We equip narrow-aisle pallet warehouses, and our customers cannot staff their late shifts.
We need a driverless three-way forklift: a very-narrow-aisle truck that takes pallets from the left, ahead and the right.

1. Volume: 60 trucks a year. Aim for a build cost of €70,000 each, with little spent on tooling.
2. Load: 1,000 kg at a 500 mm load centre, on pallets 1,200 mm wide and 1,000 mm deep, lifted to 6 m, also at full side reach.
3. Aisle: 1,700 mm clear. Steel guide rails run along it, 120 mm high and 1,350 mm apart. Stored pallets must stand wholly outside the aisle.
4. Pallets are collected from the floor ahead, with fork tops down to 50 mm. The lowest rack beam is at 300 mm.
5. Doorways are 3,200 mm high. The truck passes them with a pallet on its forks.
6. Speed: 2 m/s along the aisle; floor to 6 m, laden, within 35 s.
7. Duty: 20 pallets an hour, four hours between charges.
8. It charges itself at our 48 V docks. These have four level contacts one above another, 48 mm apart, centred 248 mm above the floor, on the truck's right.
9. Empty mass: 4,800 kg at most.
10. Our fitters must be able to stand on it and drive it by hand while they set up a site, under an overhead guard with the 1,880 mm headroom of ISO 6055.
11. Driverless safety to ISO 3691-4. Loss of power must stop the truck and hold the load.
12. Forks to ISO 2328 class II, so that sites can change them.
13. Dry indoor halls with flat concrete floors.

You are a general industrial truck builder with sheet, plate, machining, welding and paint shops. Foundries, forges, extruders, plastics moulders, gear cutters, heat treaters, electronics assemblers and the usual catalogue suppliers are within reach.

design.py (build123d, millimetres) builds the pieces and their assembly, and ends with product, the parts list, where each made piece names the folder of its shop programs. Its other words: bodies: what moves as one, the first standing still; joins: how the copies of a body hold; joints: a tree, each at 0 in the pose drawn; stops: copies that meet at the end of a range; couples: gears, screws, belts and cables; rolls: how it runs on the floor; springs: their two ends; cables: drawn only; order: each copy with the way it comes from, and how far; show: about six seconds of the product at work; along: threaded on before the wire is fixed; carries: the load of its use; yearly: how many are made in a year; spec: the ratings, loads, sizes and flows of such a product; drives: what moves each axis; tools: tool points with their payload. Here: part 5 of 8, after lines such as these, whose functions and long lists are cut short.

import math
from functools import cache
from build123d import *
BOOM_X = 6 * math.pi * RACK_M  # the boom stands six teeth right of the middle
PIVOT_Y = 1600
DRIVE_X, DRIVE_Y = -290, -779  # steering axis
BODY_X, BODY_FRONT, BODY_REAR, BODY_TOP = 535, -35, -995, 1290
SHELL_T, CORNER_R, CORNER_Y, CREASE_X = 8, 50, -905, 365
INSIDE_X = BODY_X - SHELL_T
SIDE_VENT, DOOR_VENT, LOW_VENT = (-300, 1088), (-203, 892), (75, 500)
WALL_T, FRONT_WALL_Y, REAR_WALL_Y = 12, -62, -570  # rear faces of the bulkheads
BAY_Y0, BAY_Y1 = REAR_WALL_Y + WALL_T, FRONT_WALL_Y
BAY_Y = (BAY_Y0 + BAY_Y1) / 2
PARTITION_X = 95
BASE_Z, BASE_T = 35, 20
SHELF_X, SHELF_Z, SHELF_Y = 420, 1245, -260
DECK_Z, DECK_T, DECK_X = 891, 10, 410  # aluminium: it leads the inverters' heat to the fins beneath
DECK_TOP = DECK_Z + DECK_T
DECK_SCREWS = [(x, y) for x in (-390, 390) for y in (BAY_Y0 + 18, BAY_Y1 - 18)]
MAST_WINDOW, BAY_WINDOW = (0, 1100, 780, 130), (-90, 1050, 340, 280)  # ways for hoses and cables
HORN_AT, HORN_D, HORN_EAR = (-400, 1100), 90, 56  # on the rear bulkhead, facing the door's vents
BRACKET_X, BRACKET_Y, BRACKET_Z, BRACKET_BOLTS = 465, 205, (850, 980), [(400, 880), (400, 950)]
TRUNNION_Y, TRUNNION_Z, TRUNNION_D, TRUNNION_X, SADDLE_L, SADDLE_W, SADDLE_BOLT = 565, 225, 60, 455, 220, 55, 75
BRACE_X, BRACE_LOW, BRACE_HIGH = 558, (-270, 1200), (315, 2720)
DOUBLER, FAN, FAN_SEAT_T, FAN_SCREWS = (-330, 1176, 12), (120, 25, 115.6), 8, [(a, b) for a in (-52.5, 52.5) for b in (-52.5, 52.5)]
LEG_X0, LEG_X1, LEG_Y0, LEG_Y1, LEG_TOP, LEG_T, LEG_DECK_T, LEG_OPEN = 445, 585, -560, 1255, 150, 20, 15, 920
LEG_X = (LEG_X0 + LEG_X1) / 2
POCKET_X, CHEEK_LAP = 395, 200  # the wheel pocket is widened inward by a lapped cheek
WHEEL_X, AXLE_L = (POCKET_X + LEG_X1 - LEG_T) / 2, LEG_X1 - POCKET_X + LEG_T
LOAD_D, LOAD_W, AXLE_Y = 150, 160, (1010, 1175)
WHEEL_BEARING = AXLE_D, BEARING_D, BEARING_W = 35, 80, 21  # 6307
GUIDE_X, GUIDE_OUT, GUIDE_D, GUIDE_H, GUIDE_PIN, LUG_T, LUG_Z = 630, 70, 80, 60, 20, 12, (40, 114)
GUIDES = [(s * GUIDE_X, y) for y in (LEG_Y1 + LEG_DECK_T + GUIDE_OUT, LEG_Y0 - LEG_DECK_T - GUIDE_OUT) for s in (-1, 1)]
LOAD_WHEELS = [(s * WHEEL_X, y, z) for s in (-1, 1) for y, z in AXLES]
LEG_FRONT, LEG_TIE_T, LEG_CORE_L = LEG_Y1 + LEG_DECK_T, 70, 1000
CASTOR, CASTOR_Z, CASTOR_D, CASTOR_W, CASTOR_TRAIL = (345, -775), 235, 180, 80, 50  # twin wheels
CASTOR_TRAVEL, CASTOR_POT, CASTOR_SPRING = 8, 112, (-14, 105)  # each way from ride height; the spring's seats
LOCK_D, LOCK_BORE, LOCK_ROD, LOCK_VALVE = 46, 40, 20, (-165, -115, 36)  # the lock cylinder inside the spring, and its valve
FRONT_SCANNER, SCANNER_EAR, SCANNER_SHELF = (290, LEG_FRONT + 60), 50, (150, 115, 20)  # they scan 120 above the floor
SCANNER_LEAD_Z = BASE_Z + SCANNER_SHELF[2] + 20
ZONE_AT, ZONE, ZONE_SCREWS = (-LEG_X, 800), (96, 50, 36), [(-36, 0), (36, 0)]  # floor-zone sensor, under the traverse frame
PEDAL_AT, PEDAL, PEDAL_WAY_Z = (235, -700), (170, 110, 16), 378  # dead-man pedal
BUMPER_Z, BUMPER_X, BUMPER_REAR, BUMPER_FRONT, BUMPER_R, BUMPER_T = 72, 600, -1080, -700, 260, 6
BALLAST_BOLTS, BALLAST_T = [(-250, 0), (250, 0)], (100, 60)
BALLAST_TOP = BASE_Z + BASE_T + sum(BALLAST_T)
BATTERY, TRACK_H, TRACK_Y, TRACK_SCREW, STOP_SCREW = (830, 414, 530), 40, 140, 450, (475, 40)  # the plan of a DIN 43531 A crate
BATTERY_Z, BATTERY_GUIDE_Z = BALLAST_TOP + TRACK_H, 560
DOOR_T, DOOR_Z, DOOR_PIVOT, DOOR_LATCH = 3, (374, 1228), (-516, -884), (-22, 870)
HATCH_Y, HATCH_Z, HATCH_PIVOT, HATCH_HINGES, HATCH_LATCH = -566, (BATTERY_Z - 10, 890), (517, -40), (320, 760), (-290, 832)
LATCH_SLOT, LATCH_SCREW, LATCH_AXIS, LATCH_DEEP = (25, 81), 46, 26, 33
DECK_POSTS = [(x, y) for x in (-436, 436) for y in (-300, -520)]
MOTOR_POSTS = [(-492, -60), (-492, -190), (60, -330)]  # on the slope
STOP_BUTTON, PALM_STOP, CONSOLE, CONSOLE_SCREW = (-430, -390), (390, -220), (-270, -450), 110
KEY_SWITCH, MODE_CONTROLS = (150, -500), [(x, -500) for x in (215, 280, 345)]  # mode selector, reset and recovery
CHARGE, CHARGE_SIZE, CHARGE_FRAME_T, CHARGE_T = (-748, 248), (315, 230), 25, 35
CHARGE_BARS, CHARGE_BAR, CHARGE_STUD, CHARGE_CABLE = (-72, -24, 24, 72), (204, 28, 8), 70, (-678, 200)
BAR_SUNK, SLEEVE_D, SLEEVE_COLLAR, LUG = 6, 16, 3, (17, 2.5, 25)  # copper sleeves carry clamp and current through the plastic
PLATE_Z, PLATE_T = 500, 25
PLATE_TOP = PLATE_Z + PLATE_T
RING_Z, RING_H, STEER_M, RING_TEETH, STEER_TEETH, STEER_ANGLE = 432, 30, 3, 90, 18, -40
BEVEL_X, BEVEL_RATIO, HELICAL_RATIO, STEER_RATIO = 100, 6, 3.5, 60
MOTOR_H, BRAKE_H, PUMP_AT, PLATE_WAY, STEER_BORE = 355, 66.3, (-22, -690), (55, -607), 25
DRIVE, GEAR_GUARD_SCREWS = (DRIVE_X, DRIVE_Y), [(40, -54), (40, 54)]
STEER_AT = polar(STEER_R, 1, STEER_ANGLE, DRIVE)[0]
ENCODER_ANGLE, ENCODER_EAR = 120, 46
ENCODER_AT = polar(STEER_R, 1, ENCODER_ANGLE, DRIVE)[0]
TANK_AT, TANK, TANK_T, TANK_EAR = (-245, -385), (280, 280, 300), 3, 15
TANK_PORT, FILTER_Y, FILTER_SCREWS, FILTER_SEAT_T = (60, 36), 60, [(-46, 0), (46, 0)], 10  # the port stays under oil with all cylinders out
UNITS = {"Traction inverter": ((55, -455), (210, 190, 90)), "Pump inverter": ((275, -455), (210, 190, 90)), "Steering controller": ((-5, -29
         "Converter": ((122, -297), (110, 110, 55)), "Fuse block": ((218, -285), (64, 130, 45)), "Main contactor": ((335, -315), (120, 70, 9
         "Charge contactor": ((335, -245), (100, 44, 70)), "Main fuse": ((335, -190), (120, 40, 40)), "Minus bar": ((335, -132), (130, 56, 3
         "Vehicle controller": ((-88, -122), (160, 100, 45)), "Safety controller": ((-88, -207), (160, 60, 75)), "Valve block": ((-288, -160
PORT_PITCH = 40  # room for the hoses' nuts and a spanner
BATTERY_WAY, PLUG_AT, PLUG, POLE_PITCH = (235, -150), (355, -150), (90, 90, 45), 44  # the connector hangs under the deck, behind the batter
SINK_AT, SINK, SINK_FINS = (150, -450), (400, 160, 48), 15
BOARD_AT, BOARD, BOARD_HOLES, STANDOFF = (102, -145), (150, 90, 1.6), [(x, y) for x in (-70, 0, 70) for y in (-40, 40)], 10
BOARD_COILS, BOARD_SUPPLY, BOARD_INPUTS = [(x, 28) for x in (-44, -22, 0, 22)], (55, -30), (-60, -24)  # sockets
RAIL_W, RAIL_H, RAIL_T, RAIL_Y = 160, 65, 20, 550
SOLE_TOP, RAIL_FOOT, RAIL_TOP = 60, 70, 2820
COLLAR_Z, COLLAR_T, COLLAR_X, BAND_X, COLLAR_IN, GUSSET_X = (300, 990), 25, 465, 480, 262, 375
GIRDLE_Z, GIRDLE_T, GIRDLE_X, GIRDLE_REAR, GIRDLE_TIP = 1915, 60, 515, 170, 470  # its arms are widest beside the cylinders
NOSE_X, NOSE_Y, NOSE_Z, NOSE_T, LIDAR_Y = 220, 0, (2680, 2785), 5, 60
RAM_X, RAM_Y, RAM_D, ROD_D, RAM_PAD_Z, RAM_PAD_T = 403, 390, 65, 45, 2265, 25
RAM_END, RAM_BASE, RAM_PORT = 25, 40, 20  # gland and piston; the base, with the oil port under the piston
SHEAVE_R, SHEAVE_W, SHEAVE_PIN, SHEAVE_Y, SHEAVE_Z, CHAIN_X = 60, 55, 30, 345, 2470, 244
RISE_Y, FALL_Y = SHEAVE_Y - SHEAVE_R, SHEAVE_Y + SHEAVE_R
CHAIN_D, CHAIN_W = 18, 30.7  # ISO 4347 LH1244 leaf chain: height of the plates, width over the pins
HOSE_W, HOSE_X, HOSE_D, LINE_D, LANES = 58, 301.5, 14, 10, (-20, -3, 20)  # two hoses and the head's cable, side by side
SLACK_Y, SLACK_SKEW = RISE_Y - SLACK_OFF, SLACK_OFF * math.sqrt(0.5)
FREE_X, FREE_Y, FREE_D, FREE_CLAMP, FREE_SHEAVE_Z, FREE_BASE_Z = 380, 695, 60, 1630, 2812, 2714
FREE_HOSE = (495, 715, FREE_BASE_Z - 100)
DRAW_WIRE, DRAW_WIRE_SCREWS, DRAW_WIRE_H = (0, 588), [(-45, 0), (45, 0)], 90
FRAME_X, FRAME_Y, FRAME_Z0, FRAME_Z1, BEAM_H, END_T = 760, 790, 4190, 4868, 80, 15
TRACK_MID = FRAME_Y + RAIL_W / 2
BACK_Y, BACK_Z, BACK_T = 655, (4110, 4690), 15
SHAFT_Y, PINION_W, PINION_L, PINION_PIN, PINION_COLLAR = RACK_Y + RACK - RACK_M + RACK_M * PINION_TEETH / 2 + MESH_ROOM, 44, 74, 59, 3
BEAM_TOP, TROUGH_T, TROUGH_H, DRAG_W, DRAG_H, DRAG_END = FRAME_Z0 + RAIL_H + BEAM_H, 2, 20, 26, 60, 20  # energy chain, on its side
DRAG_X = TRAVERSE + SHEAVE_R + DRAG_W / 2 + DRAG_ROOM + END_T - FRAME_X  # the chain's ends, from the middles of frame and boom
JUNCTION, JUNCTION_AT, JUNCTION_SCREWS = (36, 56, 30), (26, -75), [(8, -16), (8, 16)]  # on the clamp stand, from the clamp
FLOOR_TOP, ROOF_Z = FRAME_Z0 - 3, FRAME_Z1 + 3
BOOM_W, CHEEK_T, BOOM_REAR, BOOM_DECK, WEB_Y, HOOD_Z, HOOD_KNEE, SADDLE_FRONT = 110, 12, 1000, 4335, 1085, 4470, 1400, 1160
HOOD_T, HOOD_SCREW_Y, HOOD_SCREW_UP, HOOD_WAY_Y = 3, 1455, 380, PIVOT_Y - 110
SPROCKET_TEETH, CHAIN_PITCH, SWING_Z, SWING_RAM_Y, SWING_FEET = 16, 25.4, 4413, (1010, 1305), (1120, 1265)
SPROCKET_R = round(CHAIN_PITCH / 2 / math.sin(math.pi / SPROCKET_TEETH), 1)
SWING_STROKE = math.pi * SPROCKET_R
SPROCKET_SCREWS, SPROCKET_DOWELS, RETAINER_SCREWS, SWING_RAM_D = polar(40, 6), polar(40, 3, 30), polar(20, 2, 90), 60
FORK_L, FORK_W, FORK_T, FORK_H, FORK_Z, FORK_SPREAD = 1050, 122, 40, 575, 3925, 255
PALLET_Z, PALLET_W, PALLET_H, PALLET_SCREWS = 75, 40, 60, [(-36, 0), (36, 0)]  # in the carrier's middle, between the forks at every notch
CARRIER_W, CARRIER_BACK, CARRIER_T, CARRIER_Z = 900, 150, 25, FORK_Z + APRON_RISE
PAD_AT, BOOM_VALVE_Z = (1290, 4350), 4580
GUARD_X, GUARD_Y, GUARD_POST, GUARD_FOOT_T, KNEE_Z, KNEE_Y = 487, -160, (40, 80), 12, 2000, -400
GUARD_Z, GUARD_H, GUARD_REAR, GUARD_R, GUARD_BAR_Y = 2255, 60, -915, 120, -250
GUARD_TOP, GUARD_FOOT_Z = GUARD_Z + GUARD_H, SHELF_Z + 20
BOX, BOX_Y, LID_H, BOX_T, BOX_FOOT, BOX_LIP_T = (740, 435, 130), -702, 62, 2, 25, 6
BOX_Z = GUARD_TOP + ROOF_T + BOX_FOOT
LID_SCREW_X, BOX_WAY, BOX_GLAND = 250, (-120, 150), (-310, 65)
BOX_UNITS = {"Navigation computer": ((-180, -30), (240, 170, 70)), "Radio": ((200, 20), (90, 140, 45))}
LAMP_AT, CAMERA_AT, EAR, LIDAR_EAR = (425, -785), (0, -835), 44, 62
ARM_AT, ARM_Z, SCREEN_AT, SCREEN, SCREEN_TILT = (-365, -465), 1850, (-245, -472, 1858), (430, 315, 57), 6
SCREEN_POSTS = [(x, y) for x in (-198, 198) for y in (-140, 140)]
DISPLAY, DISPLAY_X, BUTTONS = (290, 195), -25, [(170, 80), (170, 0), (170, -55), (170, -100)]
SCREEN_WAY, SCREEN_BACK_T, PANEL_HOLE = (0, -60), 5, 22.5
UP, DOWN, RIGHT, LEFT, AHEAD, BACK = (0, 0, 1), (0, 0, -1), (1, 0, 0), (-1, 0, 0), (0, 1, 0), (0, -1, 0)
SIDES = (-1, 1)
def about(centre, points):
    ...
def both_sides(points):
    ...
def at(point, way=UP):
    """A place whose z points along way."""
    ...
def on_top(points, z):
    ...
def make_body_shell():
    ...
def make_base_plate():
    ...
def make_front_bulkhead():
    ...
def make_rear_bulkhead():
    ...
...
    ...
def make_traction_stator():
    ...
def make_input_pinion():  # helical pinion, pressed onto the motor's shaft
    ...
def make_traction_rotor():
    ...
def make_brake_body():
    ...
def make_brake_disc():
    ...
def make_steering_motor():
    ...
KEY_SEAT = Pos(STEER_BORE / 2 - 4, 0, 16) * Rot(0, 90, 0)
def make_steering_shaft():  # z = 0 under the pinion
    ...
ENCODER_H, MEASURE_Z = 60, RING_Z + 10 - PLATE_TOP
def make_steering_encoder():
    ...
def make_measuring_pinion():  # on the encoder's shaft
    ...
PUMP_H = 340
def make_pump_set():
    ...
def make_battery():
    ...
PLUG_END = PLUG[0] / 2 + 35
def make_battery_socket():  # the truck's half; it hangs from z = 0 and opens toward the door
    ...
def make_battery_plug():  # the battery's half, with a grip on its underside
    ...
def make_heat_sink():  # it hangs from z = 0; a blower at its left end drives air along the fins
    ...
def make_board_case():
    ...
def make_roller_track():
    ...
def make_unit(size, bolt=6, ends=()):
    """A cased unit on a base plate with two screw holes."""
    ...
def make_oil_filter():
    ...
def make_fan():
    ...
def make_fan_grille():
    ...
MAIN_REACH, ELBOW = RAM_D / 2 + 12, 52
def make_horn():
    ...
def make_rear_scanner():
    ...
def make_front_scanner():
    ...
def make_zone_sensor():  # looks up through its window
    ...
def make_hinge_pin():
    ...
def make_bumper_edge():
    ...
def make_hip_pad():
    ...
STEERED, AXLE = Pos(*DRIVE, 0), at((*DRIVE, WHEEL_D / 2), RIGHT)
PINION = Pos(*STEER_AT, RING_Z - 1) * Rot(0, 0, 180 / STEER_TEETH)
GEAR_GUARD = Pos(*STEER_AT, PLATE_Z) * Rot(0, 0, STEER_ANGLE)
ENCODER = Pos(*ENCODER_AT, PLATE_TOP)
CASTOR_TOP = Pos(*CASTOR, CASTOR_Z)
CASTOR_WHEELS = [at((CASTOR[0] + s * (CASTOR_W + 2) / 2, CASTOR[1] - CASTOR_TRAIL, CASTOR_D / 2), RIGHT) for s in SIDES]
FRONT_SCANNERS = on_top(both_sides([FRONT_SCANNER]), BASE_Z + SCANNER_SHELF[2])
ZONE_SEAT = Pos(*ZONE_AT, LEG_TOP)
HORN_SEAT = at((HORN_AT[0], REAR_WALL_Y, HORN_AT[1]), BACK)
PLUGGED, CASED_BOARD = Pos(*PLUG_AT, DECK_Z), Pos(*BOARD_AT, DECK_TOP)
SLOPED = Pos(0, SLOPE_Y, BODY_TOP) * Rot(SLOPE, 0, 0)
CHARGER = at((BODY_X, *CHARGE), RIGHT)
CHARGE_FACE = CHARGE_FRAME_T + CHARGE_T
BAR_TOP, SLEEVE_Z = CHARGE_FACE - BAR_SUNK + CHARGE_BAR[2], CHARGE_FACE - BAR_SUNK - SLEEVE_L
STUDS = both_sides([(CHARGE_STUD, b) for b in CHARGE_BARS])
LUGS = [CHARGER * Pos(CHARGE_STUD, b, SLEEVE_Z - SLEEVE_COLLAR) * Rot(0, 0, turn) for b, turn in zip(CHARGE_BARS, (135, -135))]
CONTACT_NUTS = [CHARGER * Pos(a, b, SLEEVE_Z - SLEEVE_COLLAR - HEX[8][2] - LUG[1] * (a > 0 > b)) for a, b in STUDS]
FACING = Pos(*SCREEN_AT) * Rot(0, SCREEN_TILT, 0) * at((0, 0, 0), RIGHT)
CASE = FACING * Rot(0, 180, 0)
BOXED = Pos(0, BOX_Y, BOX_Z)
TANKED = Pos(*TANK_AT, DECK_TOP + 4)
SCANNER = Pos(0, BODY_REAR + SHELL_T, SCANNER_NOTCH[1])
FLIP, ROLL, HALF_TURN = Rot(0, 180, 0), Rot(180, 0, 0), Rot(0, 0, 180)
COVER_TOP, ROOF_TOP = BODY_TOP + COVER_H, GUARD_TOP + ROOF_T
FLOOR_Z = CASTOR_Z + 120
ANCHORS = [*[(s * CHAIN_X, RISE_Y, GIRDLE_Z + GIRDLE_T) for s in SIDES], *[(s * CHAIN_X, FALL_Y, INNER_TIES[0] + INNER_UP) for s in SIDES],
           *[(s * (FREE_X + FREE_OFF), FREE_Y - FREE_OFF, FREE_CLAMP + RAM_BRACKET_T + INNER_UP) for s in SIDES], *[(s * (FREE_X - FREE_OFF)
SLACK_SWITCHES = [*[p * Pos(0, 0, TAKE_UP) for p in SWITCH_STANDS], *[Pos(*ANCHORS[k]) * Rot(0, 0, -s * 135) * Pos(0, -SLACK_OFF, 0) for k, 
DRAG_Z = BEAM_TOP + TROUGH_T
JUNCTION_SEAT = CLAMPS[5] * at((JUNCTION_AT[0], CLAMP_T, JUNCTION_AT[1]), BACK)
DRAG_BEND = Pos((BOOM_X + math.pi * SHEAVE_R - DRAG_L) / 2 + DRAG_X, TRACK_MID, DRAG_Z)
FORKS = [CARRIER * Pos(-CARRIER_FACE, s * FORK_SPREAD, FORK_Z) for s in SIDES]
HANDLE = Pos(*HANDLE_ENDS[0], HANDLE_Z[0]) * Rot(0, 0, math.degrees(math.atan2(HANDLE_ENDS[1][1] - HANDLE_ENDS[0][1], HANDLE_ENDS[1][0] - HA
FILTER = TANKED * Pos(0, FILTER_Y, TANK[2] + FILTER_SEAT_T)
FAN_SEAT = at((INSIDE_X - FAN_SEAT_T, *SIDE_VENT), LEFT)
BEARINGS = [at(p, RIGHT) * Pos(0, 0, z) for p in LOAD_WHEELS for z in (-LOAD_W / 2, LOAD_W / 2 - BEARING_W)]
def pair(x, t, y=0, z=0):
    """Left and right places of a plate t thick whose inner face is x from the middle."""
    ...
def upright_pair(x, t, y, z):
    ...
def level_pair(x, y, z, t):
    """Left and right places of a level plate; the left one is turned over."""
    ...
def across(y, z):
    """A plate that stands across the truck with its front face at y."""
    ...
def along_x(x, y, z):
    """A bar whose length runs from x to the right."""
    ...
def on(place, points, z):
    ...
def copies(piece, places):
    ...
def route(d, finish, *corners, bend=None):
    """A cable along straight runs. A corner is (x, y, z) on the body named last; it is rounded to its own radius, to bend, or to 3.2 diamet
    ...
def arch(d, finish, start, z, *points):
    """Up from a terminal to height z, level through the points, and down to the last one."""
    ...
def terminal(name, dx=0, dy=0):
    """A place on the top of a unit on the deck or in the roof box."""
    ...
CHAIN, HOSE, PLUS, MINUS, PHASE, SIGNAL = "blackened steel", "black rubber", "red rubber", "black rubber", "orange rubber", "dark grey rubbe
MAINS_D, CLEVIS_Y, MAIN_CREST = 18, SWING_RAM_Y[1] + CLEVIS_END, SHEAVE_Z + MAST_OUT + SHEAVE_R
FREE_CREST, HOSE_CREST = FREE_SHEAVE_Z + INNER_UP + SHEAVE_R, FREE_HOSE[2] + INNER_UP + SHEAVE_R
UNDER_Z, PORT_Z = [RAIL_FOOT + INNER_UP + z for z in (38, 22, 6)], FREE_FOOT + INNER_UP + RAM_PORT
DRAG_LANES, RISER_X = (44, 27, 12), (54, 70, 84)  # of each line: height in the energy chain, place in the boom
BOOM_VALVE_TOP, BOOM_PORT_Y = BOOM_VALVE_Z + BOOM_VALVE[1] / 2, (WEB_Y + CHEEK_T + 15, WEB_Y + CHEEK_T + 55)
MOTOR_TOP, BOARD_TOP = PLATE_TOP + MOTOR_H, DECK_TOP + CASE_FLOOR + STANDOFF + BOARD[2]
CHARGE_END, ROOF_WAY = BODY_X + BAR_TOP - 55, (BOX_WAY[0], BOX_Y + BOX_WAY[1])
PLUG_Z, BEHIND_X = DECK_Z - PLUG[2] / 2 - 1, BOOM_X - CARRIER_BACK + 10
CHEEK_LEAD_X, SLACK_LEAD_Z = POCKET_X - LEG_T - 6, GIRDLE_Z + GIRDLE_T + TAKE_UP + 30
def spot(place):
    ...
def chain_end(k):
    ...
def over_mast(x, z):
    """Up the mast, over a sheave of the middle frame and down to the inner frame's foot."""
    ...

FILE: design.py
def free_lift_hose(s, start, lane):
    x, z, y, level = -HOSE_X - LANES[lane], UNDER_Z[lane], FREE_Y, 1115
    return route(HOSE_D, HOSE, start, (*start[:2], level), (start[0], -20, level), (x, 150, level), *over_mast(x, level), (x, FALL_Y, z), (x + 125, FALL_Y, z), (x + 125, y, z),
                 (s * (FREE_X + ELBOW), y, z), (s * (FREE_X + ELBOW), y, PORT_Z - 11), bend=SHEAVE_R)


def to_carriage(start, lane, level):
    """From the deck over both hose sheaves, clamped at each end of each run."""
    x, climb, far = (row + LANES[lane] for row in (HOSE_X, FREE_X, FREE_HOSE[0]))
    rise, fall, z = FREE_HOSE[1] - SHEAVE_R, FREE_HOSE[1] + SHEAVE_R, UNDER_Z[lane]
    return [start, (*start[:2], level), (start[0], 10, level), (x, 140, level), *over_mast(x, level), (x, FALL_Y, z), (x - 130, FALL_Y, z), (x - 130, rise, z), (climb, rise, z),
            (climb, rise, z + 250), (far, rise, z + 480), "right head", (far, rise, HOSE_CREST), (far, fall, HOSE_CREST), "carriage"]

def to_boom(lane):
    """From the clamp stand through the energy chain to the boom's valve block."""
    fall, rear, front = FREE_HOSE[1] + SHEAVE_R, TRACK_MID - SHEAVE_R, TRACK_MID + SHEAVE_R
    loop, turn, entry, port = DRAG_Z + DRAG_LANES[lane], DRAG_BEND.position.X - SHEAVE_R, BOOM_X + RISER_X[lane], BOOM_PORT_Y[lane % 2]
    return [(FREE_HOSE[0] + LANES[lane], fall, loop), (385, fall, loop), (275, rear, loop), (DRAG_X + DRAG_END, rear, loop), "energy chain", (turn, rear, loop), (turn, front, loop),
            "boom", (entry, front, loop), (entry, front, LINES_Z), (entry, port, LINES_Z), (entry, port, BOOM_VALVE_TOP)]


def boom_hose(start, lane, level):
    return route(HOSE_D, HOSE, *to_carriage(start, lane, level), *to_boom(lane), bend=SHEAVE_R)


def head_cable(start, level):
    """To the junction on the carriage, and on from there."""
    top, foot = ((FREE_HOSE[0] + LANES[2], FREE_HOSE[1] + SHEAVE_R, JUNCTION_SEAT.position.Z + s * JUNCTION[1] / 2) for s in (1, -1))
    first, *onward = to_boom(2)
    return [route(LINE_D, SIGNAL, *to_carriage(start, 2, level), top, bend=SHEAVE_R), route(LINE_D, SIGNAL, "carriage", foot, (*first, 3.2 * LINE_D), *onward, bend=SHEAVE_R)]


def service_loop(x, y, z, size=150):
    """One hanging turn of spare cable, from its upper right corner round to it again."""
    return [(x - size * left, y - 8 * k, z - size * down, size / 2 - 5) for k, (left, down) in enumerate(((0, 0), (0, 1), (1, 1), (1, 0), (0, 0)))]


def slack_lead(seat, s):
    """From a switch on the carriage along the underside of the upper beam to the junction."""
    start, out, end = spot(seat * Pos(0, -15, 30)), spot(seat * Pos(0, -50, 30)), spot(JUNCTION_SEAT * Pos(11, JUNCTION[1] / 2, JUNCTION[2] / 2 + 7 * s))
    z = FRAME_Z1 - RAIL_H - BEAM_H - 7 - 3 * s
    return route(5, SIGNAL, "carriage", start, out, (*out[:2], z), (end[0], out[1], z), (end[0], end[1], z), end)


def from_mast(start, x, z, end, *run):
    """A sensor's cable, in through the front bulkhead's window to a unit on the deck."""
    return route(5, SIGNAL, start, *run, (x, run[-1][1], z), (x, FRONT_WALL_Y - 20, z), (*end[:2], z), end)


def to_pallet_sensor(lane, z):
    """Down behind the carrier, past its lugs, and into the sensor's side."""
    y, level = PIVOT_Y + 125 + 20 * lane, CARRIER_Z + PALLET_Z + (23, 12, -16)[lane]
    return [(BEHIND_X, y, z), (BEHIND_X, y, level), (BEHIND_X, PIVOT_Y + PALLET_W / 2, level)]


def fork_lead(k, lane):
    """From the top of a fork's shank, with slack for its slide, to the pallet sensor."""
    x, y, z = spot(FORKS[k - 1] * Pos(-FORK_T / 2 + 4, 35, FORK_H))
    return route(4, SIGNAL, f"fork {k}", (x, y, z), (x, y, z + 30), (BEHIND_X, y, z + 30), "fork carrier", *to_pallet_sensor(lane, z + 30))


def to_motor_bay(d, finish, start, z, x, *points):
    """From the deck through the rear bulkhead's window, and down to a terminal."""
    return arch(d, finish, start, z, (x, BAY_Y0 + 25), (x, REAR_WALL_Y - 40), *points)


def from_below(d, finish, dx, dy, z, end, *run):
    """From under the chassis up through the drive plate and the window to a unit on the deck."""
    x, y = PLATE_WAY[0] + dx, PLATE_WAY[1] + dy
    return route(d, finish, *run, (x, y, run[-1][2]), (x, y, z), (x, BAY_Y0 + 25, z), *[(x, TANK_AT[1] + TANK[1] / 2 - 40, z)] * (end[0] < 0), (*end[:2], z), end)


def from_box(d, start, dx, dy, *run):
    """From a unit in the roof box down through its floor, and on at the run's own height, over the roof or under the guard's slats."""
    x, y = ROOF_WAY[0] + dx, ROOF_WAY[1] + dy
    return route(d, SIGNAL, start, (*start[:2], BOX_Z + 132), (x, y, BOX_Z + 132), (x, y, run[0][2]), *run)


def through_post(s, end):
    """In at a guard post's grommet, down inside it, and across to a unit on the deck."""
    x = s * GUARD_X
    return [(x, GUARD_Y - 85, POST_WAY_Z + 80), (x, GUARD_Y - 85, POST_WAY_Z), (x, GUARD_Y + 6, POST_WAY_Z), (x, GUARD_Y + 6, 1190), (*end[:2], 1190), end]


def socket(p, high=0):
    return (*about(BOARD_AT, [p])[0], BOARD_TOP + high)


def screen_point(z):
    return tuple((CASE * Pos(*SCREEN_WAY, z)).position)


CONTROLLER = [terminal("Vehicle controller", x, y) for y in (-36, -12, 12, 36) for x in (-48, -16, 16, 48)] + [terminal("Vehicle controller", 0, y) for y in (-36, -12)]
SAFETY = dict(zip(["left stop", "rear scanner", "bumper", "pedal", "castor lock", "traction STO", "pump STO", "supply",
                   "brake", "zone", "selector", "reset", "recovery", "right stop", "mirror", "contactor",
                   "left scanner", "CAN", "left slack", "right slack", "right scanner", "spare", "head", "valve board"],
                  [terminal("Safety controller", 15 * k - 52.5, y) for y in (-19, 0, 19) for k in range(8)]))
FUSES = [terminal("Fuse block", 0, y) for y in range(-50, 51, 20)]  # out and in of each way: controls, steering, charging
MINUS_STUDS = [terminal("Minus bar", *p) for p in ((28, 8), (0, -14), (-20, -14), (-38, -14), (-8, 16), (-28, 16))]
REAR_PORTS, FRONT_PORTS = ([terminal("Valve block", PORT_PITCH * k - 75, y) for k in range(4)] for y in (-30, 30))
VALVE_PLUGS = [terminal("Valve block", 82, y) for y in range(40, -41, -20)]  # four coils and the pressure sensor
POLES = [PLUG_AT[1] + s * POLE_PITCH / 2 for s in SIDES]
KEY_POLES = [(KEY_SWITCH[0] + s * 5, KEY_SWITCH[1], COVER_TOP - 47) for s in SIDES]
SUCTION = tuple((TANKED * Pos(TANK_PORT[0], -TANK[1] / 2 - 21.5, TANK_PORT[1])).position)
CABLES = [
    # leaf chains of the mast and the free lift, and the swing chain
    *[route(CHAIN_D, CHAIN, chain_end(k), "middle mast", (s * CHAIN_X, RISE_Y, MAIN_CREST), (s * CHAIN_X, FALL_Y, MAIN_CREST), "inner mast", chain_end(k + 2), bend=SHEAVE_R) for k, s in enumerate(SIDES)],
    *[route(CHAIN_D, CHAIN, "inner mast", chain_end(k), head, (*ANCHORS[k][:2], FREE_CREST), (*ANCHORS[k + 2][:2], FREE_CREST), "carriage", chain_end(k + 2), bend=SHEAVE_R)
      for k, head in ((4, "left head"), (5, "right head"))],
    route(13, CHAIN, "left swing rod", (BOOM_X - SPROCKET_R, CLEVIS_Y, SWING_Z), "boom", (BOOM_X - SPROCKET_R, PIVOT_Y - 10, SWING_Z), "fork carrier", (BOOM_X - SPROCKET_R, PIVOT_Y, SWING_Z)),
    {"d": 13, "finish": CHAIN, "through": [["right swing rod", [BOOM_X + SPROCKET_R, CLEVIS_Y + SWING_STROKE, SWING_Z], list(AHEAD)], ["boom", [BOOM_X + SPROCKET_R, PIVOT_Y - 10, SWING_Z], list(AHEAD)],
                                           ["fork carrier", [BOOM_X, PIVOT_Y + SPROCKET_R, SWING_Z], list(LEFT)], ["fork carrier", [BOOM_X - SPROCKET_R, PIVOT_Y, SWING_Z], list(BACK)]]},
    route(1.2, "steel", (DRAW_WIRE[0], BACK_Y - BACK_T / 2, SOLE_TOP + DRAW_WIRE_H), "carriage", (DRAW_WIRE[0], BACK_Y - BACK_T / 2, BACK_Z[0])),
    # oil: suction, pressure, return; main and free-lift cylinders; the boom's supply; traverse motor and swing cylinders
    # The hoses over the sheaves are thermoplastic mast hose, SAE 100R18 DN8, 210 bar, least bend radius 45
    # The suction hose is wire-helix hose DN25, least bend radius 80
    route(35, HOSE, SUCTION, (SUCTION[0], PUMP_AT[1], SUCTION[2]), (PUMP_AT[0] - 45, PUMP_AT[1], SUCTION[2])),
    route(16, HOSE, REAR_PORTS[1], (*REAR_PORTS[1][:2], 1215), (-75, REAR_PORTS[1][1], 1215), (-75, -420, 1165), (-75, REAR_WALL_Y - 20, 1165), (*PUMP_AT, 1165), (*PUMP_AT, PLATE_TOP + PUMP_H + 110)),
    route(16, HOSE, REAR_PORTS[0], (*REAR_PORTS[0][:2], 1245), (TANK_AT[0], REAR_PORTS[0][1], 1245), (TANK_AT[0], TANK_AT[1] + FILTER_Y + 38, 1245)),
    *[route(16, HOSE, port, (*port[:2], 1095), (port[0], 60, 1095), (s * RAM_X, 100, z), (s * RAM_X, 100, SOLE_TOP + RAM_PORT), (s * RAM_X, RAM_Y - MAIN_REACH, SOLE_TOP + RAM_PORT))
      for s, port, z in ((-1, FRONT_PORTS[0], 980), (1, FRONT_PORTS[3], 1075))],
    free_lift_hose(-1, FRONT_PORTS[1], 1), free_lift_hose(1, FRONT_PORTS[2], 0),
    boom_hose(REAR_PORTS[2], 0, 1152), boom_hose(REAR_PORTS[3], 1, 1136),
    *[route(10, HOSE, "boom", *[(BOOM_X + s * 18, y, z) for y, z in ((BOOM_PORT_Y[1], BOOM_VALVE_TOP), (BOOM_PORT_Y[1], 4720), (ROOF_WAY_Y, 4820), (ROOF_WAY_Y, ROOF_Z + 85), (SHAFT_Y + 48, ROOF_Z + 85))]) for s in SIDES],
    *[route(10, HOSE, "boom", (BOOM_X + s * 45, WEB_Y + 55, BOOM_VALVE_TOP - BOOM_VALVE[1]), (BOOM_X + s * 45, WEB_Y + 55, SWING_Z + 75),
            (BOOM_X + s * SPROCKET_R, SWING_RAM_Y[1] - 25, SWING_Z + 75), (BOOM_X + s * SPROCKET_R, SWING_RAM_Y[1] - 25, SWING_Z + SWING_RAM_D / 2)) for s in SIDES],
    # 48 V: battery, connector, fuse, contactor, minus bar, drives, motors, charging bars
    *[route(MAINS_D, colour, (BATTERY[0] / 2, y, PLUG_Z - 122), (505, y, PLUG_Z - 122), (505, y, PLUG_Z), (PLUG_AT[0] + PLUG_END, y, PLUG_Z)) for colour, y in zip((PLUS, MINUS), POLES)],
    *[route(MAINS_D, colour, (PLUG_AT[0] - PLUG[0] / 2, y, PLUG_Z), (BATTERY_WAY[0], y, PLUG_Z), (BATTERY_WAY[0], y, z), (*end[:2], z), end)
      for colour, y, z, end in ((PLUS, POLES[0], 1090, terminal("Main fuse", 22)), (MINUS, POLES[1], 1030, MINUS_STUDS[0]))],
    arch(MAINS_D, PLUS, terminal("Main fuse", -22), 1062, terminal("Main contactor", -22)),
    *[arch(12, PLUS, terminal("Main contactor", 24, dy), z, terminal(name, 40, 40)) for name, dy, z in (("Pump inverter", -22, 1045), ("Traction inverter", 0, 1085))],
    *[arch(12, MINUS, MINUS_STUDS[k], z, terminal(name, dx, 60)) for name, k, dx, z in (("Pump inverter", 1, -8, 1112), ("Traction inverter", 2, -26, 1128))],
    arch(6, PLUS, terminal("Main contactor", -30, 25), 1025, FUSES[1]), arch(6, PLUS, terminal("Main contactor", 28, 24), 1035, FUSES[3]),
    *[route(6, PLUS, start, (*start[:2], z), (*pole[:2], z), pole) for start, pole, z in ((FUSES[0], KEY_POLES[1], 1150), (terminal("Converter", 20, -35), KEY_POLES[0], 1160))],
    arch(6, PLUS, FUSES[2], 1000, terminal("Steering controller", 30, -15)),
    *[route(4, PLUS, (x, y + dy, z), (x, y + dy, 1030), (*end[:2], 1030), end)
      for (x, y, z), dy, end in ((KEY_POLES[0], 13, terminal("Traction inverter", 40, -10)), (KEY_POLES[0], -13, terminal("Pump inverter", -70, -70)))],
    *[arch(6, MINUS, MINUS_STUDS[k], z, terminal(name, 15, 5)) for name, k, z in (("Steering controller", 4, 1052), ("Converter", 5, 1008))],
    *[to_motor_bay(12, PHASE, terminal("Traction inverter", x - 55, -20), 1040 + 14 * k, x, (DRIVE_X + 25 * (k - 1), DRIVE_Y + 115, MOTOR_TOP - 85)) for k, x in enumerate((-15, 5, 25))],
    *[to_motor_bay(12, PHASE, terminal("Pump inverter", 20 * k - 60, -20), 1085 + 14 * k, 15 * k - 10, (PUMP_AT[0] + 12 + 22 * k, PUMP_AT[1] - 102 + 8 * k, PLATE_TOP + PUMP_H - 85)) for k in range(3)],
    to_motor_bay(10, PHASE, terminal("Steering controller", -30, -35), 1140, -50, (*STEER_AT, PLATE_TOP + 335)),
    *[from_below(10, colour, 0, dy, z, end, (x, y, level), (480, y, level), (420, PLATE_WAY[1] + dy, level))
      for colour, dy, end, z, (x, y, level) in zip((PLUS, MINUS), (10, -10), (terminal("Charge contactor", 0, -8), MINUS_STUDS[3]), (1145, 1160), [spot(lug * Pos(LUG[0], 0, -LUG[2])) for lug in LUGS])],
    arch(10, PLUS, terminal("Charge contactor", 20, -8), 1015, FUSES[4]), arch(10, PLUS, FUSES[5], 985, terminal("Main fuse", 0, 10)),
    *[from_below(4, SIGNAL, 14, dy, z, end, (CHARGE_END + 6, CHARGE_CABLE[0] + 4, CHARGE[1] + bar), (CHARGE_END + 6, y, CHARGE[1] + bar), (CHARGE_END + 6, y, CHARGE_CABLE[1]),
                 (480, y, CHARGE_CABLE[1]), (420, PLATE_WAY[1] + dy, CHARGE_CABLE[1]))
      for bar, y, dy, z, end in ((CHARGE_BARS[2], -661, 14, 1070, CONTROLLER[16]), (CHARGE_BARS[3], -656, -14, 1076, CONTROLLER[17]))],
    # 24 V and signals in the body
    route(6, SIGNAL, (BATTERY[0] / 2, PLUG_AT[1], PLUG_Z - 122), (505, PLUG_AT[1], PLUG_Z - 122), (505, PLUG_AT[1], PLUG_Z), (PLUG_AT[0] + PLUG_END, PLUG_AT[1], PLUG_Z)),
    route(6, SIGNAL, (PLUG_AT[0] - PLUG[0] / 2, PLUG_AT[1], PLUG_Z), (*BATTERY_WAY, PLUG_Z), (*BATTERY_WAY, 1088), (*CONTROLLER[11][:2], 1088), CONTROLLER[11]),
    arch(6, SIGNAL, terminal("Converter", -25, 40), 1000, CONTROLLER[3]), arch(6, SIGNAL, terminal("Converter", -25, 20), 1010, SAFETY["supply"]),
    route(4, SIGNAL, terminal("Converter", 0, 40), (*terminal("Converter", 0, 40)[:2], 1175), (INSIDE_X - 20, SIDE_VENT[0], 1175), (INSIDE_X - 20, SIDE_VENT[0], SIDE_VENT[1] + FAN[0] / 2)),
    route(4, SIGNAL, terminal("Converter", 22, 40), (*terminal("Converter", 22, 40)[:2], 985), *[(x, BATTERY_WAY[1] - 44, z) for x, z in ((BATTERY_WAY[0], 985), (BATTERY_WAY[0], 865), (-5, 865))],
          (-5, SINK_AT[1] + SINK[1] / 2, 865)),
    arch(5, SIGNAL, CONTROLLER[7], 995, socket(BOARD_INPUTS)),
    *[arch(5, SIGNAL, socket(p), 1058 + 6 * k, VALVE_PLUGS[k]) for k, p in enumerate(BOARD_COILS)],
    *[arch(5, SIGNAL, CONTROLLER[k], z, end) for k, z, end in
      ((0, 1012, terminal("Traction inverter", -70, 70)), (1, 1105, terminal("Pump inverter", -70, 80)), (2, 1004, terminal("Steering controller", -35, 35)),
       (10, 1020, terminal("Charge contactor", -15, 12)), (4, 1052, VALVE_PLUGS[4]), (5, 1000, SAFETY["CAN"]))],
    to_motor_bay(5, SIGNAL, terminal("Traction inverter", -80, -55), 1020, -35, (DRIVE_X + 50, DRIVE_Y + 15, MOTOR_TOP + BRAKE_H)),
    to_motor_bay(5, SIGNAL, terminal("Traction inverter", -80, 10), 1028, -28, (DRIVE_X + 90, DRIVE_Y, MOTOR_TOP)),
    to_motor_bay(5, SIGNAL, terminal("Steering controller", -38, 0), 1125, -62, (*ENCODER_AT, PLATE_TOP + ENCODER_H)),
    to_motor_bay(5, SIGNAL, terminal("Pump inverter", 20, -70), 1030, 35, (PUMP_AT[0] + 65, PUMP_AT[1], PLATE_TOP + PUMP_H)),
    route(5, SIGNAL, CONTROLLER[6], *[(x, y, HORN_AT[1]) for x, y in (CONTROLLER[6][:2], (BAY_WINDOW[0], REAR_WALL_Y - 25), (HORN_AT[0] + HORN_D / 2, REAR_WALL_Y - 25))]),
    route(6, SIGNAL, (*CONSOLE, COVER_TOP), (*CONSOLE, BODY_TOP), (*CONTROLLER[9][:2], BODY_TOP), CONTROLLER[9]),
    # the safety controller's outputs and inputs
    arch(6, SIGNAL, SAFETY["valve board"], 1016, socket(BOARD_SUPPLY, 10)), *head_cable(SAFETY["head"], 1120),
    *[arch(5, SIGNAL, SAFETY[name], z, end) for name, z, end in
      (("contactor", 1118, terminal("Main contactor", 2, 26)), ("mirror", 1172, terminal("Main contactor", -12, 26)),
       ("traction STO", 1036, terminal("Traction inverter", -55, 80)), ("pump STO", 1180, terminal("Pump inverter", -50, 82)))],
    route(5, SIGNAL, SAFETY["brake"], *[(x, y, 1180) for x, y in (SAFETY["brake"][:2], (-60, -232), (-60, REAR_WALL_Y - 40), (DRIVE_X + 20, DRIVE_Y + 50))], (DRIVE_X + 20, DRIVE_Y + 50, MOTOR_TOP + BRAKE_H)),
    from_below(5, SIGNAL, 0, -22, 1168, SAFETY["castor lock"], (CASTOR[0] + LOCK_VALVE[0], CASTOR[1], CASTOR_Z - 18), (PLATE_WAY[0], CASTOR[1], CASTOR_Z - 18)),
    *[route(5, SIGNAL, (*p, COVER_TOP - 47), (*p, z), (*SAFETY[name][:2], z), SAFETY[name]) for name, p, z in zip(("selector", "reset", "recovery"), MODE_CONTROLS, (1275, 1268, 1261))],
    *[route(5, SIGNAL, (x - math.copysign(10, x), y, COVER_TOP - 35), (x - math.copysign(70, x), y, COVER_TOP - 35), (*SAFETY[k][:2], COVER_TOP - 35), SAFETY[k])
      for k, (x, y) in (("left stop", STOP_BUTTON), ("right stop", PALM_STOP))],
    from_below(5, SIGNAL, -14, 0, 1135, SAFETY["rear scanner"], (0, BODY_REAR + SHELL_T - 7, 200), (0, BODY_REAR + 60, 200)),
    from_below(5, SIGNAL, 14, 0, 1150, SAFETY["bumper"], (BUMPER_X - 13, -740, BUMPER_Z - 6), (520, -740, BUMPER_Z - 6), (470, PLATE_WAY[1] + 12, 110), (120, PLATE_WAY[1] + 12, 110)),
    from_below(5, SIGNAL, -14, -14, 1143, SAFETY["pedal"], (PEDAL_AT[0] - PEDAL[0] / 2 + 18, PEDAL_AT[1], PEDAL_WAY_Z), (PLATE_WAY[0] - 14, PEDAL_AT[1], PEDAL_WAY_Z)),
    *[from_mast((s * FRONT_SCANNER[0], FRONT_SCANNER[1] - 40, SCANNER_LEAD_Z), s * 340, 1042, SAFETY[name],
                *[(s * x, y, SCANNER_LEAD_Z) for x, y in ((FRONT_SCANNER[0], LEG_FRONT - LEG_TIE_T - 20), (CHEEK_LEAD_X, LEG_FRONT - LEG_TIE_T - 20), (CHEEK_LEAD_X, 745))],
                *[(s * x, y, LEG_TOP + 8) for x, y in ((CHEEK_LEAD_X, 745), (LEG_X + 62, 745), (LEG_X + 62, 200), (LEG_X - 20, -20), (340, FRONT_WALL_Y + WALL_T + 5))])
      for s, name in zip(SIDES, ("left scanner", "right scanner"))],
    from_mast((ZONE_AT[0], ZONE_AT[1] - ZONE[1] / 2, LEG_TOP + 16), -330, 1054, SAFETY["zone"],
              *[(-x, y, LEG_TOP + 16) for x, y in ((LEG_X, 720), (LEG_X + 56, 690), (LEG_X + 56, 200), (LEG_X - 26, -14), (330, FRONT_WALL_Y + WALL_T + 11))]),
    *[from_mast((s * CHAIN_X, SLACK_Y - 15, SLACK_LEAD_Z), s * 14, 1048, SAFETY[name], *[(s * x, GIRDLE_REAR - 8, SLACK_LEAD_Z) for x in (CHAIN_X, 14)]) for s, name in zip(SIDES, ("left slack", "right slack"))],
    *[slack_lead(seat, s) for s, seat in zip(SIDES, SLACK_SWITCHES[2:])],
    # mast, boom and roof
    route(5, SIGNAL, CONTROLLER[12], (*CONTROLLER[12][:2], 1055), *[(DRAW_WIRE[0], y, z) for y, z in
          ((185, 1055), (185, 330), (COLLAR_IN + 8, 330), (COLLAR_IN + 8, SOLE_TOP + 4), (500, SOLE_TOP + 4), (540, SOLE_TOP + 20), (DRAW_WIRE[1] - 25, SOLE_TOP + 20))]),
    route(7, SIGNAL, (0, LIDAR_Y, NOSE_Z[1] + NOSE_T), (0, LIDAR_Y, NOSE_Z[0] - 35), (NOSE_X - 40, LIDAR_Y, NOSE_Z[0] - 35), *service_loop(GUARD_X - 32, 140, 2500), (GUARD_X - 32, 20, GUARD_TOP + 65), (GUARD_X - 32, GUARD_Y + 50, GUARD_TOP + 25),
          (GUARD_X - 32, GUARD_Y - 85, POST_WAY_Z + 180), *through_post(1, CONTROLLER[15])),
    route(5, SIGNAL, "boom", (BOOM_X, BOOM_PORT_Y[0], BOOM_VALVE_TOP), (BOOM_X, BOOM_PORT_Y[0], ROOF_Z + 132), (BOOM_X, SHAFT_Y + 40, ROOF_Z + 132)),
    route(5, SIGNAL, "boom", *[(BOOM_X, y, z) for y, z in ((WEB_Y + CHEEK_T + BOOM_VALVE[2], BOOM_VALVE_Z), (1250, BOOM_VALVE_Z), (1350, HOOD_Z - 25), (HOOD_WAY_Y, HOOD_Z - 25),
                                                           (HOOD_WAY_Y, HOOD_Z + 25), (PIVOT_Y - 29, HOOD_Z + 25))]),
    route(5, SIGNAL, "boom", (BOOM_X, PIVOT_Y, HOOD_Z + HOOD_T + 38), "fork carrier", (BOOM_X, PIVOT_Y, HOOD_Z + 110), *to_pallet_sensor(1, HOOD_Z + 110)),  # it only twists, on the pivot's axis
    fork_lead(1, 0), fork_lead(2, 2),
    from_box(12, terminal("Navigation computer", 0, 50), 0, 8, (-GUARD_X + 45, GUARD_Y - 150, GUARD_Z - 8), (-GUARD_X + 32, GUARD_Y - 85, POST_WAY_Z + 180), *through_post(-1, CONTROLLER[13])),
    from_box(5, terminal("Navigation computer", 80, 30), 12, -10, (LAMP_AT[0] - 90, LAMP_AT[1], ROOF_TOP + 12), (LAMP_AT[0] - 22, LAMP_AT[1], ROOF_TOP + 12)),
    from_box(5, terminal("Navigation computer", 40, 60), -10, -12, (CAMERA_AT[0], CAMERA_AT[1] + 80, GUARD_Z - 8), (CAMERA_AT[0], CAMERA_AT[1] + 14, GUARD_Z - 8)),
    arch(5, SIGNAL, terminal("Navigation computer", 70, -50), BOX_Z + 122, terminal("Radio")),
    route(6, SIGNAL, terminal("Navigation computer", -80, 60), (-260, -672, BOX_Z + 112), (BOX_GLAND[0], -560, BOX_Z + BOX_GLAND[1]), (BOX_GLAND[0], -440, BOX_Z + BOX_GLAND[1]),
          (*ARM_AT, GUARD_TOP + 60), (*ARM_AT, screen_point(110)[2]), screen_point(90), screen_point(38)),
    *[route(4, SIGNAL, *[tuple((FACING * Pos(x, 0.8 * v if x < u - 40 else v, -30)).position) for x in (u - 5, u - 25, u - 50, DISPLAY_X + DISPLAY[0] / 2 - 17)]) for u, v in BUTTONS],
]


def ends_on(place, size):
    """Diameter and place, in a unit's own frame, of each cable and hose that ends on a box of this size."""
    ends = [(cable["d"], place.inverse() * Location(Plane(cable["through"][k][1], z_dir=Vector(*cable["through"][k][2]) * way))) for cable in CABLES for k, way in ((0, 1), (-1, -1))]
    return [(d, end) for d, end in ends if abs(end.position.X) < size[0] / 2 + 0.1 and abs(end.position.Y) < size[1] / 2 + 0.1 and 0 < end.position.Z < size[2] + 0.1]


def wired_unit(place, size, bolt):
    return place * make_unit(size, bolt, ends_on(place, size))


def deck_unit(name):
    return wired_unit(Pos(*UNITS[name][0], DECK_TOP), UNITS[name][1], 6)


def box_unit(name):
    return wired_unit(BOXED * Pos(*BOX_UNITS[name][0], BOX_T), BOX_UNITS[name][1], 4)


if __name__ == "__main__":
    assembly = Compound(children=[
        Pos(0, BAY_Y, BASE_Z) * make_base_plate(),  # Base plate-1
        *copies(make_leg_side(), pair(LEG_X1 - LEG_T, LEG_T)),  # Leg side
        *copies(make_leg_inside(), pair(LEG_X0, LEG_T)),  # Leg inside
        *copies(make_cheek_spacer(), pair(POCKET_X, LEG_X0 - POCKET_X)),  # Cheek spacer
        *copies(make_wheel_cheek(), pair(POCKET_X - LEG_T, LEG_T)),  # Wheel cheek
        *copies(make_leg_deck(), [Pos(s * LEG_X, (LEG_Y0 + LEG_OPEN) / 2, z) for s in SIDES for z in (BASE_Z, LEG_TOP - LEG_DECK_T)]),  # Leg deck
        *copies(make_leg_tip(), [at((s * WHEEL_X, LEG_Y1, (BASE_Z + LEG_TOP) / 2), AHEAD) for s in SIDES]),  # Leg tip

        *copies(make_leg_core(), on_top(both_sides([(LEG_X, LEG_OPEN - 10 - LEG_CORE_L / 2)]), BASE_Z + LEG_DECK_T)),  # Leg core
        across(LEG_FRONT, (BASE_Z + LEG_TOP) / 2) * make_leg_tie(),  # Leg tie-1
        *copies(make_scanner_shelf(), on_top(both_sides([FRONT_SCANNER]), BASE_Z)),  # Scanner shelf
        *copies(make_leg_end(), [at((s * LEG_X, LEG_Y0, (BASE_Z + LEG_TOP) / 2), BACK) for s in SIDES]),  # Leg end
        *copies(make_guide_lug(), [Pos(x, y, z + LUG_T / 2) * Rot(180 * (y < 0), 180 * (x < 0), 0) * Pos(0, 0, -LUG_T / 2) for x, y in GUIDES for z in LUG_Z]),  # Guide lug
        Pos(0, FRONT_WALL_Y, 0) * make_front_bulkhead(),  # Front bulkhead-1
        Pos(0, REAR_WALL_Y, 0) * make_rear_bulkhead(),  # Rear bulkhead-1
        Location() * make_body_shell(),  # Body shell-1
        Pos(PARTITION_X, 0, 0) * make_partition(),  # Partition-1
        Pos(*DRIVE, PLATE_Z) * make_drive_plate(),  # Drive plate-1
        Pos(*CASTOR, CASTOR_Z) * make_castor_plate(),  # Castor plate-1
        *copies(make_mast_bracket(), pair(BRACKET_X - 20, 20)),  # Mast bracket
        *copies(make_bracket_flange(), [across(BAND_Y0, sum(BRACKET_Z) / 2) * Pos(s * (BRACKET_X - 60), 0, 0) * Rot(0, 0, 180 * (s < 0)) for s in SIDES]),  # Bracket flange
        *copies(make_trunnion_block(), upright_pair(TRUNNION_X, SADDLE_W, TRUNNION_Y, TRUNNION_Z)),  # Trunnion block
        *copies(make_post_shelf(), level_pair(GUARD_X, GUARD_Y, SHELF_Z, 20)),  # Post shelf
        *copies(make_side_cap(), [Pos(s * (SHELF_X + INSIDE_X) / 2, (SHELF_Y + BAY_Y0) / 2, BODY_TOP - 8) for s in SIDES]),  # Side cap
        *copies(make_deck_ledge(), [Pos(0, y, DECK_Z - 10) * Rot(0, 0, 180 * (y > BAY_Y)) for x, y in DECK_SCREWS[:2]]),  # Deck ledge
        *copies(make_battery_guide(), [Pos(0, BAY_Y0, BATTERY_GUIDE_Z), Pos(0, BAY_Y1, BATTERY_GUIDE_Z) * HALF_TURN]),  # Battery guide
        *copies(make_stud_doubler(), pair(INSIDE_X - DOUBLER[2], DOUBLER[2])),  # Stud doubler
        FAN_SEAT * FLIP * make_fan_seat(),  # Fan seat-1
        FAN_SEAT * make_fan(),  # Fan-1
        FAN_SEAT * Pos(0, 0, FAN[1]) * make_fan_grille(),  # Fan grille-1
        HORN_SEAT * make_horn(),  # Horn-1
        *copies(make_cover_tab(), on(SLOPED, [(x + math.copysign(8, x), v) for x, v in MOTOR_POSTS], -8)),  # Cover tab
        *copies(make_cover_post(), on_top(DECK_POSTS, BODY_TOP) + on(SLOPED, MOTOR_POSTS, 0) + on(CASE, SCREEN_POSTS, BOX_T)),  # Cover post
        *copies(make_lower_stud(), [at((s * BODY_X, *BRACE_LOW), (s, 0, 0)) for s in SIDES]),  # Lower stud
        *copies(make_pivot_lug(), [Pos(*DOOR_PIVOT, z) for z in (DOOR_Z[0] - 9.6, DOOR_Z[1] + 1)]),  # Pivot lug
        across(BODY_REAR + LATCH_DEEP, DOOR_LATCH[1] + 65) * Pos((PARTITION_X + DOOR_LATCH[0] - 20) / 2, 0, 0) * make_door_keeper(),  # Door keeper-1
        along_x(BODY_X - LATCH_DEEP, HATCH_LATCH[0], HATCH_Z[1] + 17) * make_hatch_keeper(),  # Hatch keeper-1
        *copies(make_hinge_pin(), [Pos(*HATCH_PIVOT, z) for z in HATCH_HINGES]),  # Hinge pin
        HANDLE * make_grab_handle(),  # Grab handle-1
        Pos(0, BAY_Y, BASE_Z + BASE_T) * make_lower_ballast(),  # Lower ballast-1
        Pos(0, BAY_Y, BALLAST_TOP - BALLAST_T[1]) * make_upper_ballast(),  # Upper ballast-1
        *copies(make_roller_track(), [Pos(0, BAY_Y + s * TRACK_Y, BALLAST_TOP) for s in SIDES]),  # Roller track
        *copies(make_battery_stop(), [Pos(s * (BATTERY[0] / 2 + 1), BAY_Y, BALLAST_TOP) * Rot(0, 0, 180 * (s < 0)) for s in SIDES]),  # Battery stop
        Pos(0, BAY_Y, BATTERY_Z) * make_battery(),  # Battery-1
        PLUGGED * make_battery_plug(),  # Battery plug-1
        PLUGGED * make_battery_socket(),  # Battery socket-1
        *copies(make_load_axle(), [at(p, RIGHT) for p in LOAD_WHEELS]),  # Load axle
        *copies(make_load_wheel(), [at(p, RIGHT) for p in LOAD_WHEELS]),  # Load wheel
        *copies(make_bearing_inner(*WHEEL_BEARING), BEARINGS),  # Wheel bearing inner
        *copies(make_bearing_outer(*WHEEL_BEARING), BEARINGS),  # Wheel bearing outer
        *copies(make_wheel_spacer(), [at(p, (s, 0, 0)) * Pos(0, 0, LOAD_W / 2) for p in LOAD_WHEELS for s in SIDES]),  # Wheel spacer
        *copies(make_guide_roller(), on_top(GUIDES, LUG_Z[0] + LUG_T + 0.2)),  # Guide roller
        *copies(make_guide_pin(), on_top(GUIDES, LUG_Z[1] + LUG_T)),  # Guide pin
        *copies(make_circlip(20), on_top(GUIDES, LUG_Z[0] - 1.45)),  # Guide circlip
        CASTOR_TOP * make_castor_top(),  # Castor top-1
        CASTOR_TOP * make_castor_plunger(),  # Castor plunger-1
        CASTOR_TOP * Pos(0, 0, CASTOR_SPRING[0]) * make_castor_spring(),  # Castor spring-1
        CASTOR_TOP * make_castor_fork(),  # Castor fork-1
        CASTOR_TOP * make_castor_lock(),  # Castor lock-1
        CASTOR_TOP * make_lock_piston(),  # Lock piston-1
        CASTOR_TOP * make_lock_valve(),  # Lock valve-1
        *copies(make_castor_wheel(), CASTOR_WHEELS),  # Castor wheel
        Pos(*CASTOR, CASTOR_Z + 20) * make_rear_ballast(),  # Rear ballast-1
        Pos(*CASTOR, FLOOR_Z) * make_floor_plate(),  # Floor plate-1
        Pos(*CASTOR, FLOOR_Z + 12) * make_floor_mat(),  # Floor mat-1
        wired_unit(Pos(*PEDAL_AT, FLOOR_Z + 12), PEDAL, 6),  # Dead-man pedal-1
        Pos(INSIDE_X - 25, 0, 0) * make_back_pad(),  # Back pad-1
        Pos(INSIDE_X - 75, 0, 0) * make_hip_pad(),  # Hip pad-1
        Pos(0, 0, BUMPER_Z) * make_bumper_plate(),  # Bumper plate-1
        Location() * make_bumper_apron(),  # Bumper apron-1
        Pos(0, 0, BUMPER_Z) * make_bumper_edge(),  # Bumper edge-1
        SCANNER * make_scanner_bracket(),  # Scanner bracket-1
        SCANNER * Pos(0, -35, -7) * make_rear_scanner(),  # Rear scanner-1
        *copies(make_front_scanner(), FRONT_SCANNERS),  # Front scanner
        ZONE_SEAT * make_zone_sensor(),  # Zone sensor-1
        CHARGER * make_charge_frame(),  # Charge frame-1
        CHARGER * Pos(0, 0, CHARGE_FRAME_T) * make_charge_block(),  # Charge block-1
        *copies(make_charge_bar(), on(CHARGER, [(0, b) for b in CHARGE_BARS], CHARGE_FACE - BAR_SUNK)),  # Charge bar
        *copies(make_contact_sleeve(), on(CHARGER, STUDS, SLEEVE_Z)),  # Contact sleeve
        *copies(make_cable_lug(), LUGS),  # Cable lug
        *copies(make_nut(8), CONTACT_NUTS),  # Contact nut
        STEERED * make_gear_case(),  # Gear case-1
        AXLE * make_output_shaft(),  # Output shaft-1
        STEERED * Pos(BEVEL_X, 0, 0) * make_bevel_shaft(),  # Bevel shaft-1
        STEERED * make_input_pinion(),  # Input pinion-1
        AXLE * make_drive_wheel(),  # Drive wheel-1
        STEERED * Pos(0, 0, RING_Z) * make_ring_gear(),  # Ring gear-1
        STEERED * Pos(0, 0, SLEW_Z) * make_slewing_inner(),  # Slewing inner-1
        STEERED * Pos(0, 0, SLEW_Z) * make_slewing_outer(),  # Slewing outer-1
        STEERED * Pos(0, 0, PLATE_TOP) * make_traction_stator(),  # Traction stator-1
        STEERED * Pos(0, 0, PLATE_TOP) * make_traction_rotor(),  # Traction rotor-1
        STEERED * Pos(0, 0, PLATE_TOP + MOTOR_H) * make_brake_body(),  # Brake body-1
        STEERED * Pos(0, 0, PLATE_TOP + MOTOR_H) * make_brake_disc(),  # Brake disc-1
        Pos(*STEER_AT, PLATE_TOP) * make_steering_motor(),  # Steering motor-1
        PINION * make_steering_shaft(),  # Steering shaft-1
        PINION * KEY_SEAT * make_key(),  # Steering key-1
        PINION * make_steering_pinion(),  # Steering pinion-1
        PINION * Pos(0, 0, -1.25) * make_circlip(STEER_BORE),  # Steering circlip-1
        GEAR_GUARD * make_gear_guard(),  # Gear guard-1
        ENCODER * Rot(0, 0, ENCODER_ANGLE + 90) * make_steering_encoder(),  # Steering encoder-1
        ENCODER * Rot(0, 0, 180 / STEER_TEETH) * make_measuring_pinion(),  # Measuring pinion-1
        Pos(*PUMP_AT, PLATE_TOP) * make_pump_set(),  # Pump set-1
        Pos(0, 0, DECK_Z) * make_deck_plate(),  # Deck plate-1
        Pos(*TANK_AT, DECK_TOP) * make_tank_base(),  # Tank base-1
        TANKED * make_tank_hood(),  # Tank hood-1
        TANKED * along_x(TANK[0] / 2 - TANK_T, 0, (TANK[2] - TANK_T) / 2) * make_tank_side(),  # Tank side-1
        TANKED * Pos(0, TANK[1] / 2 - 5, 0) * make_tank_front(),  # Tank front-1
        TANKED * Pos(0, 5 - TANK[1] / 2, 0) * make_tank_back(),  # Tank back-1
        TANKED * at((TANK_PORT[0], 5 - (TANK[1] + TANK_T) / 2, TANK_PORT[1]), BACK) * make_tank_port(),  # Tank port-1
        TANKED * Pos(0, FILTER_Y, TANK[2]) * make_filter_seat(),  # Filter seat-1
        FILTER * make_oil_filter(),  # Oil filter-1
        deck_unit("Traction inverter"),  # Traction inverter-1
        deck_unit("Pump inverter"),  # Pump inverter-1
        deck_unit("Steering controller"),  # Steering controller-1
        deck_unit("Converter"),  # Converter-1
        deck_unit("Main contactor"),  # Main contactor-1
        deck_unit("Main fuse"),  # Main fuse-1
        deck_unit("Vehicle controller"),  # Vehicle controller-1
        deck_unit("Safety controller"),  # Safety controller-1
        deck_unit("Minus bar"),  # Minus bar-1
        deck_unit("Valve block"),  # Valve block-1
        deck_unit("Fuse block"),  # Fuse block-1
        deck_unit("Charge contactor"),  # Charge contactor-1
        Pos(*SINK_AT, DECK_Z) * make_heat_sink(),  # Heat sink-1
        CASED_BOARD * make_board_case(),  # Board case-1
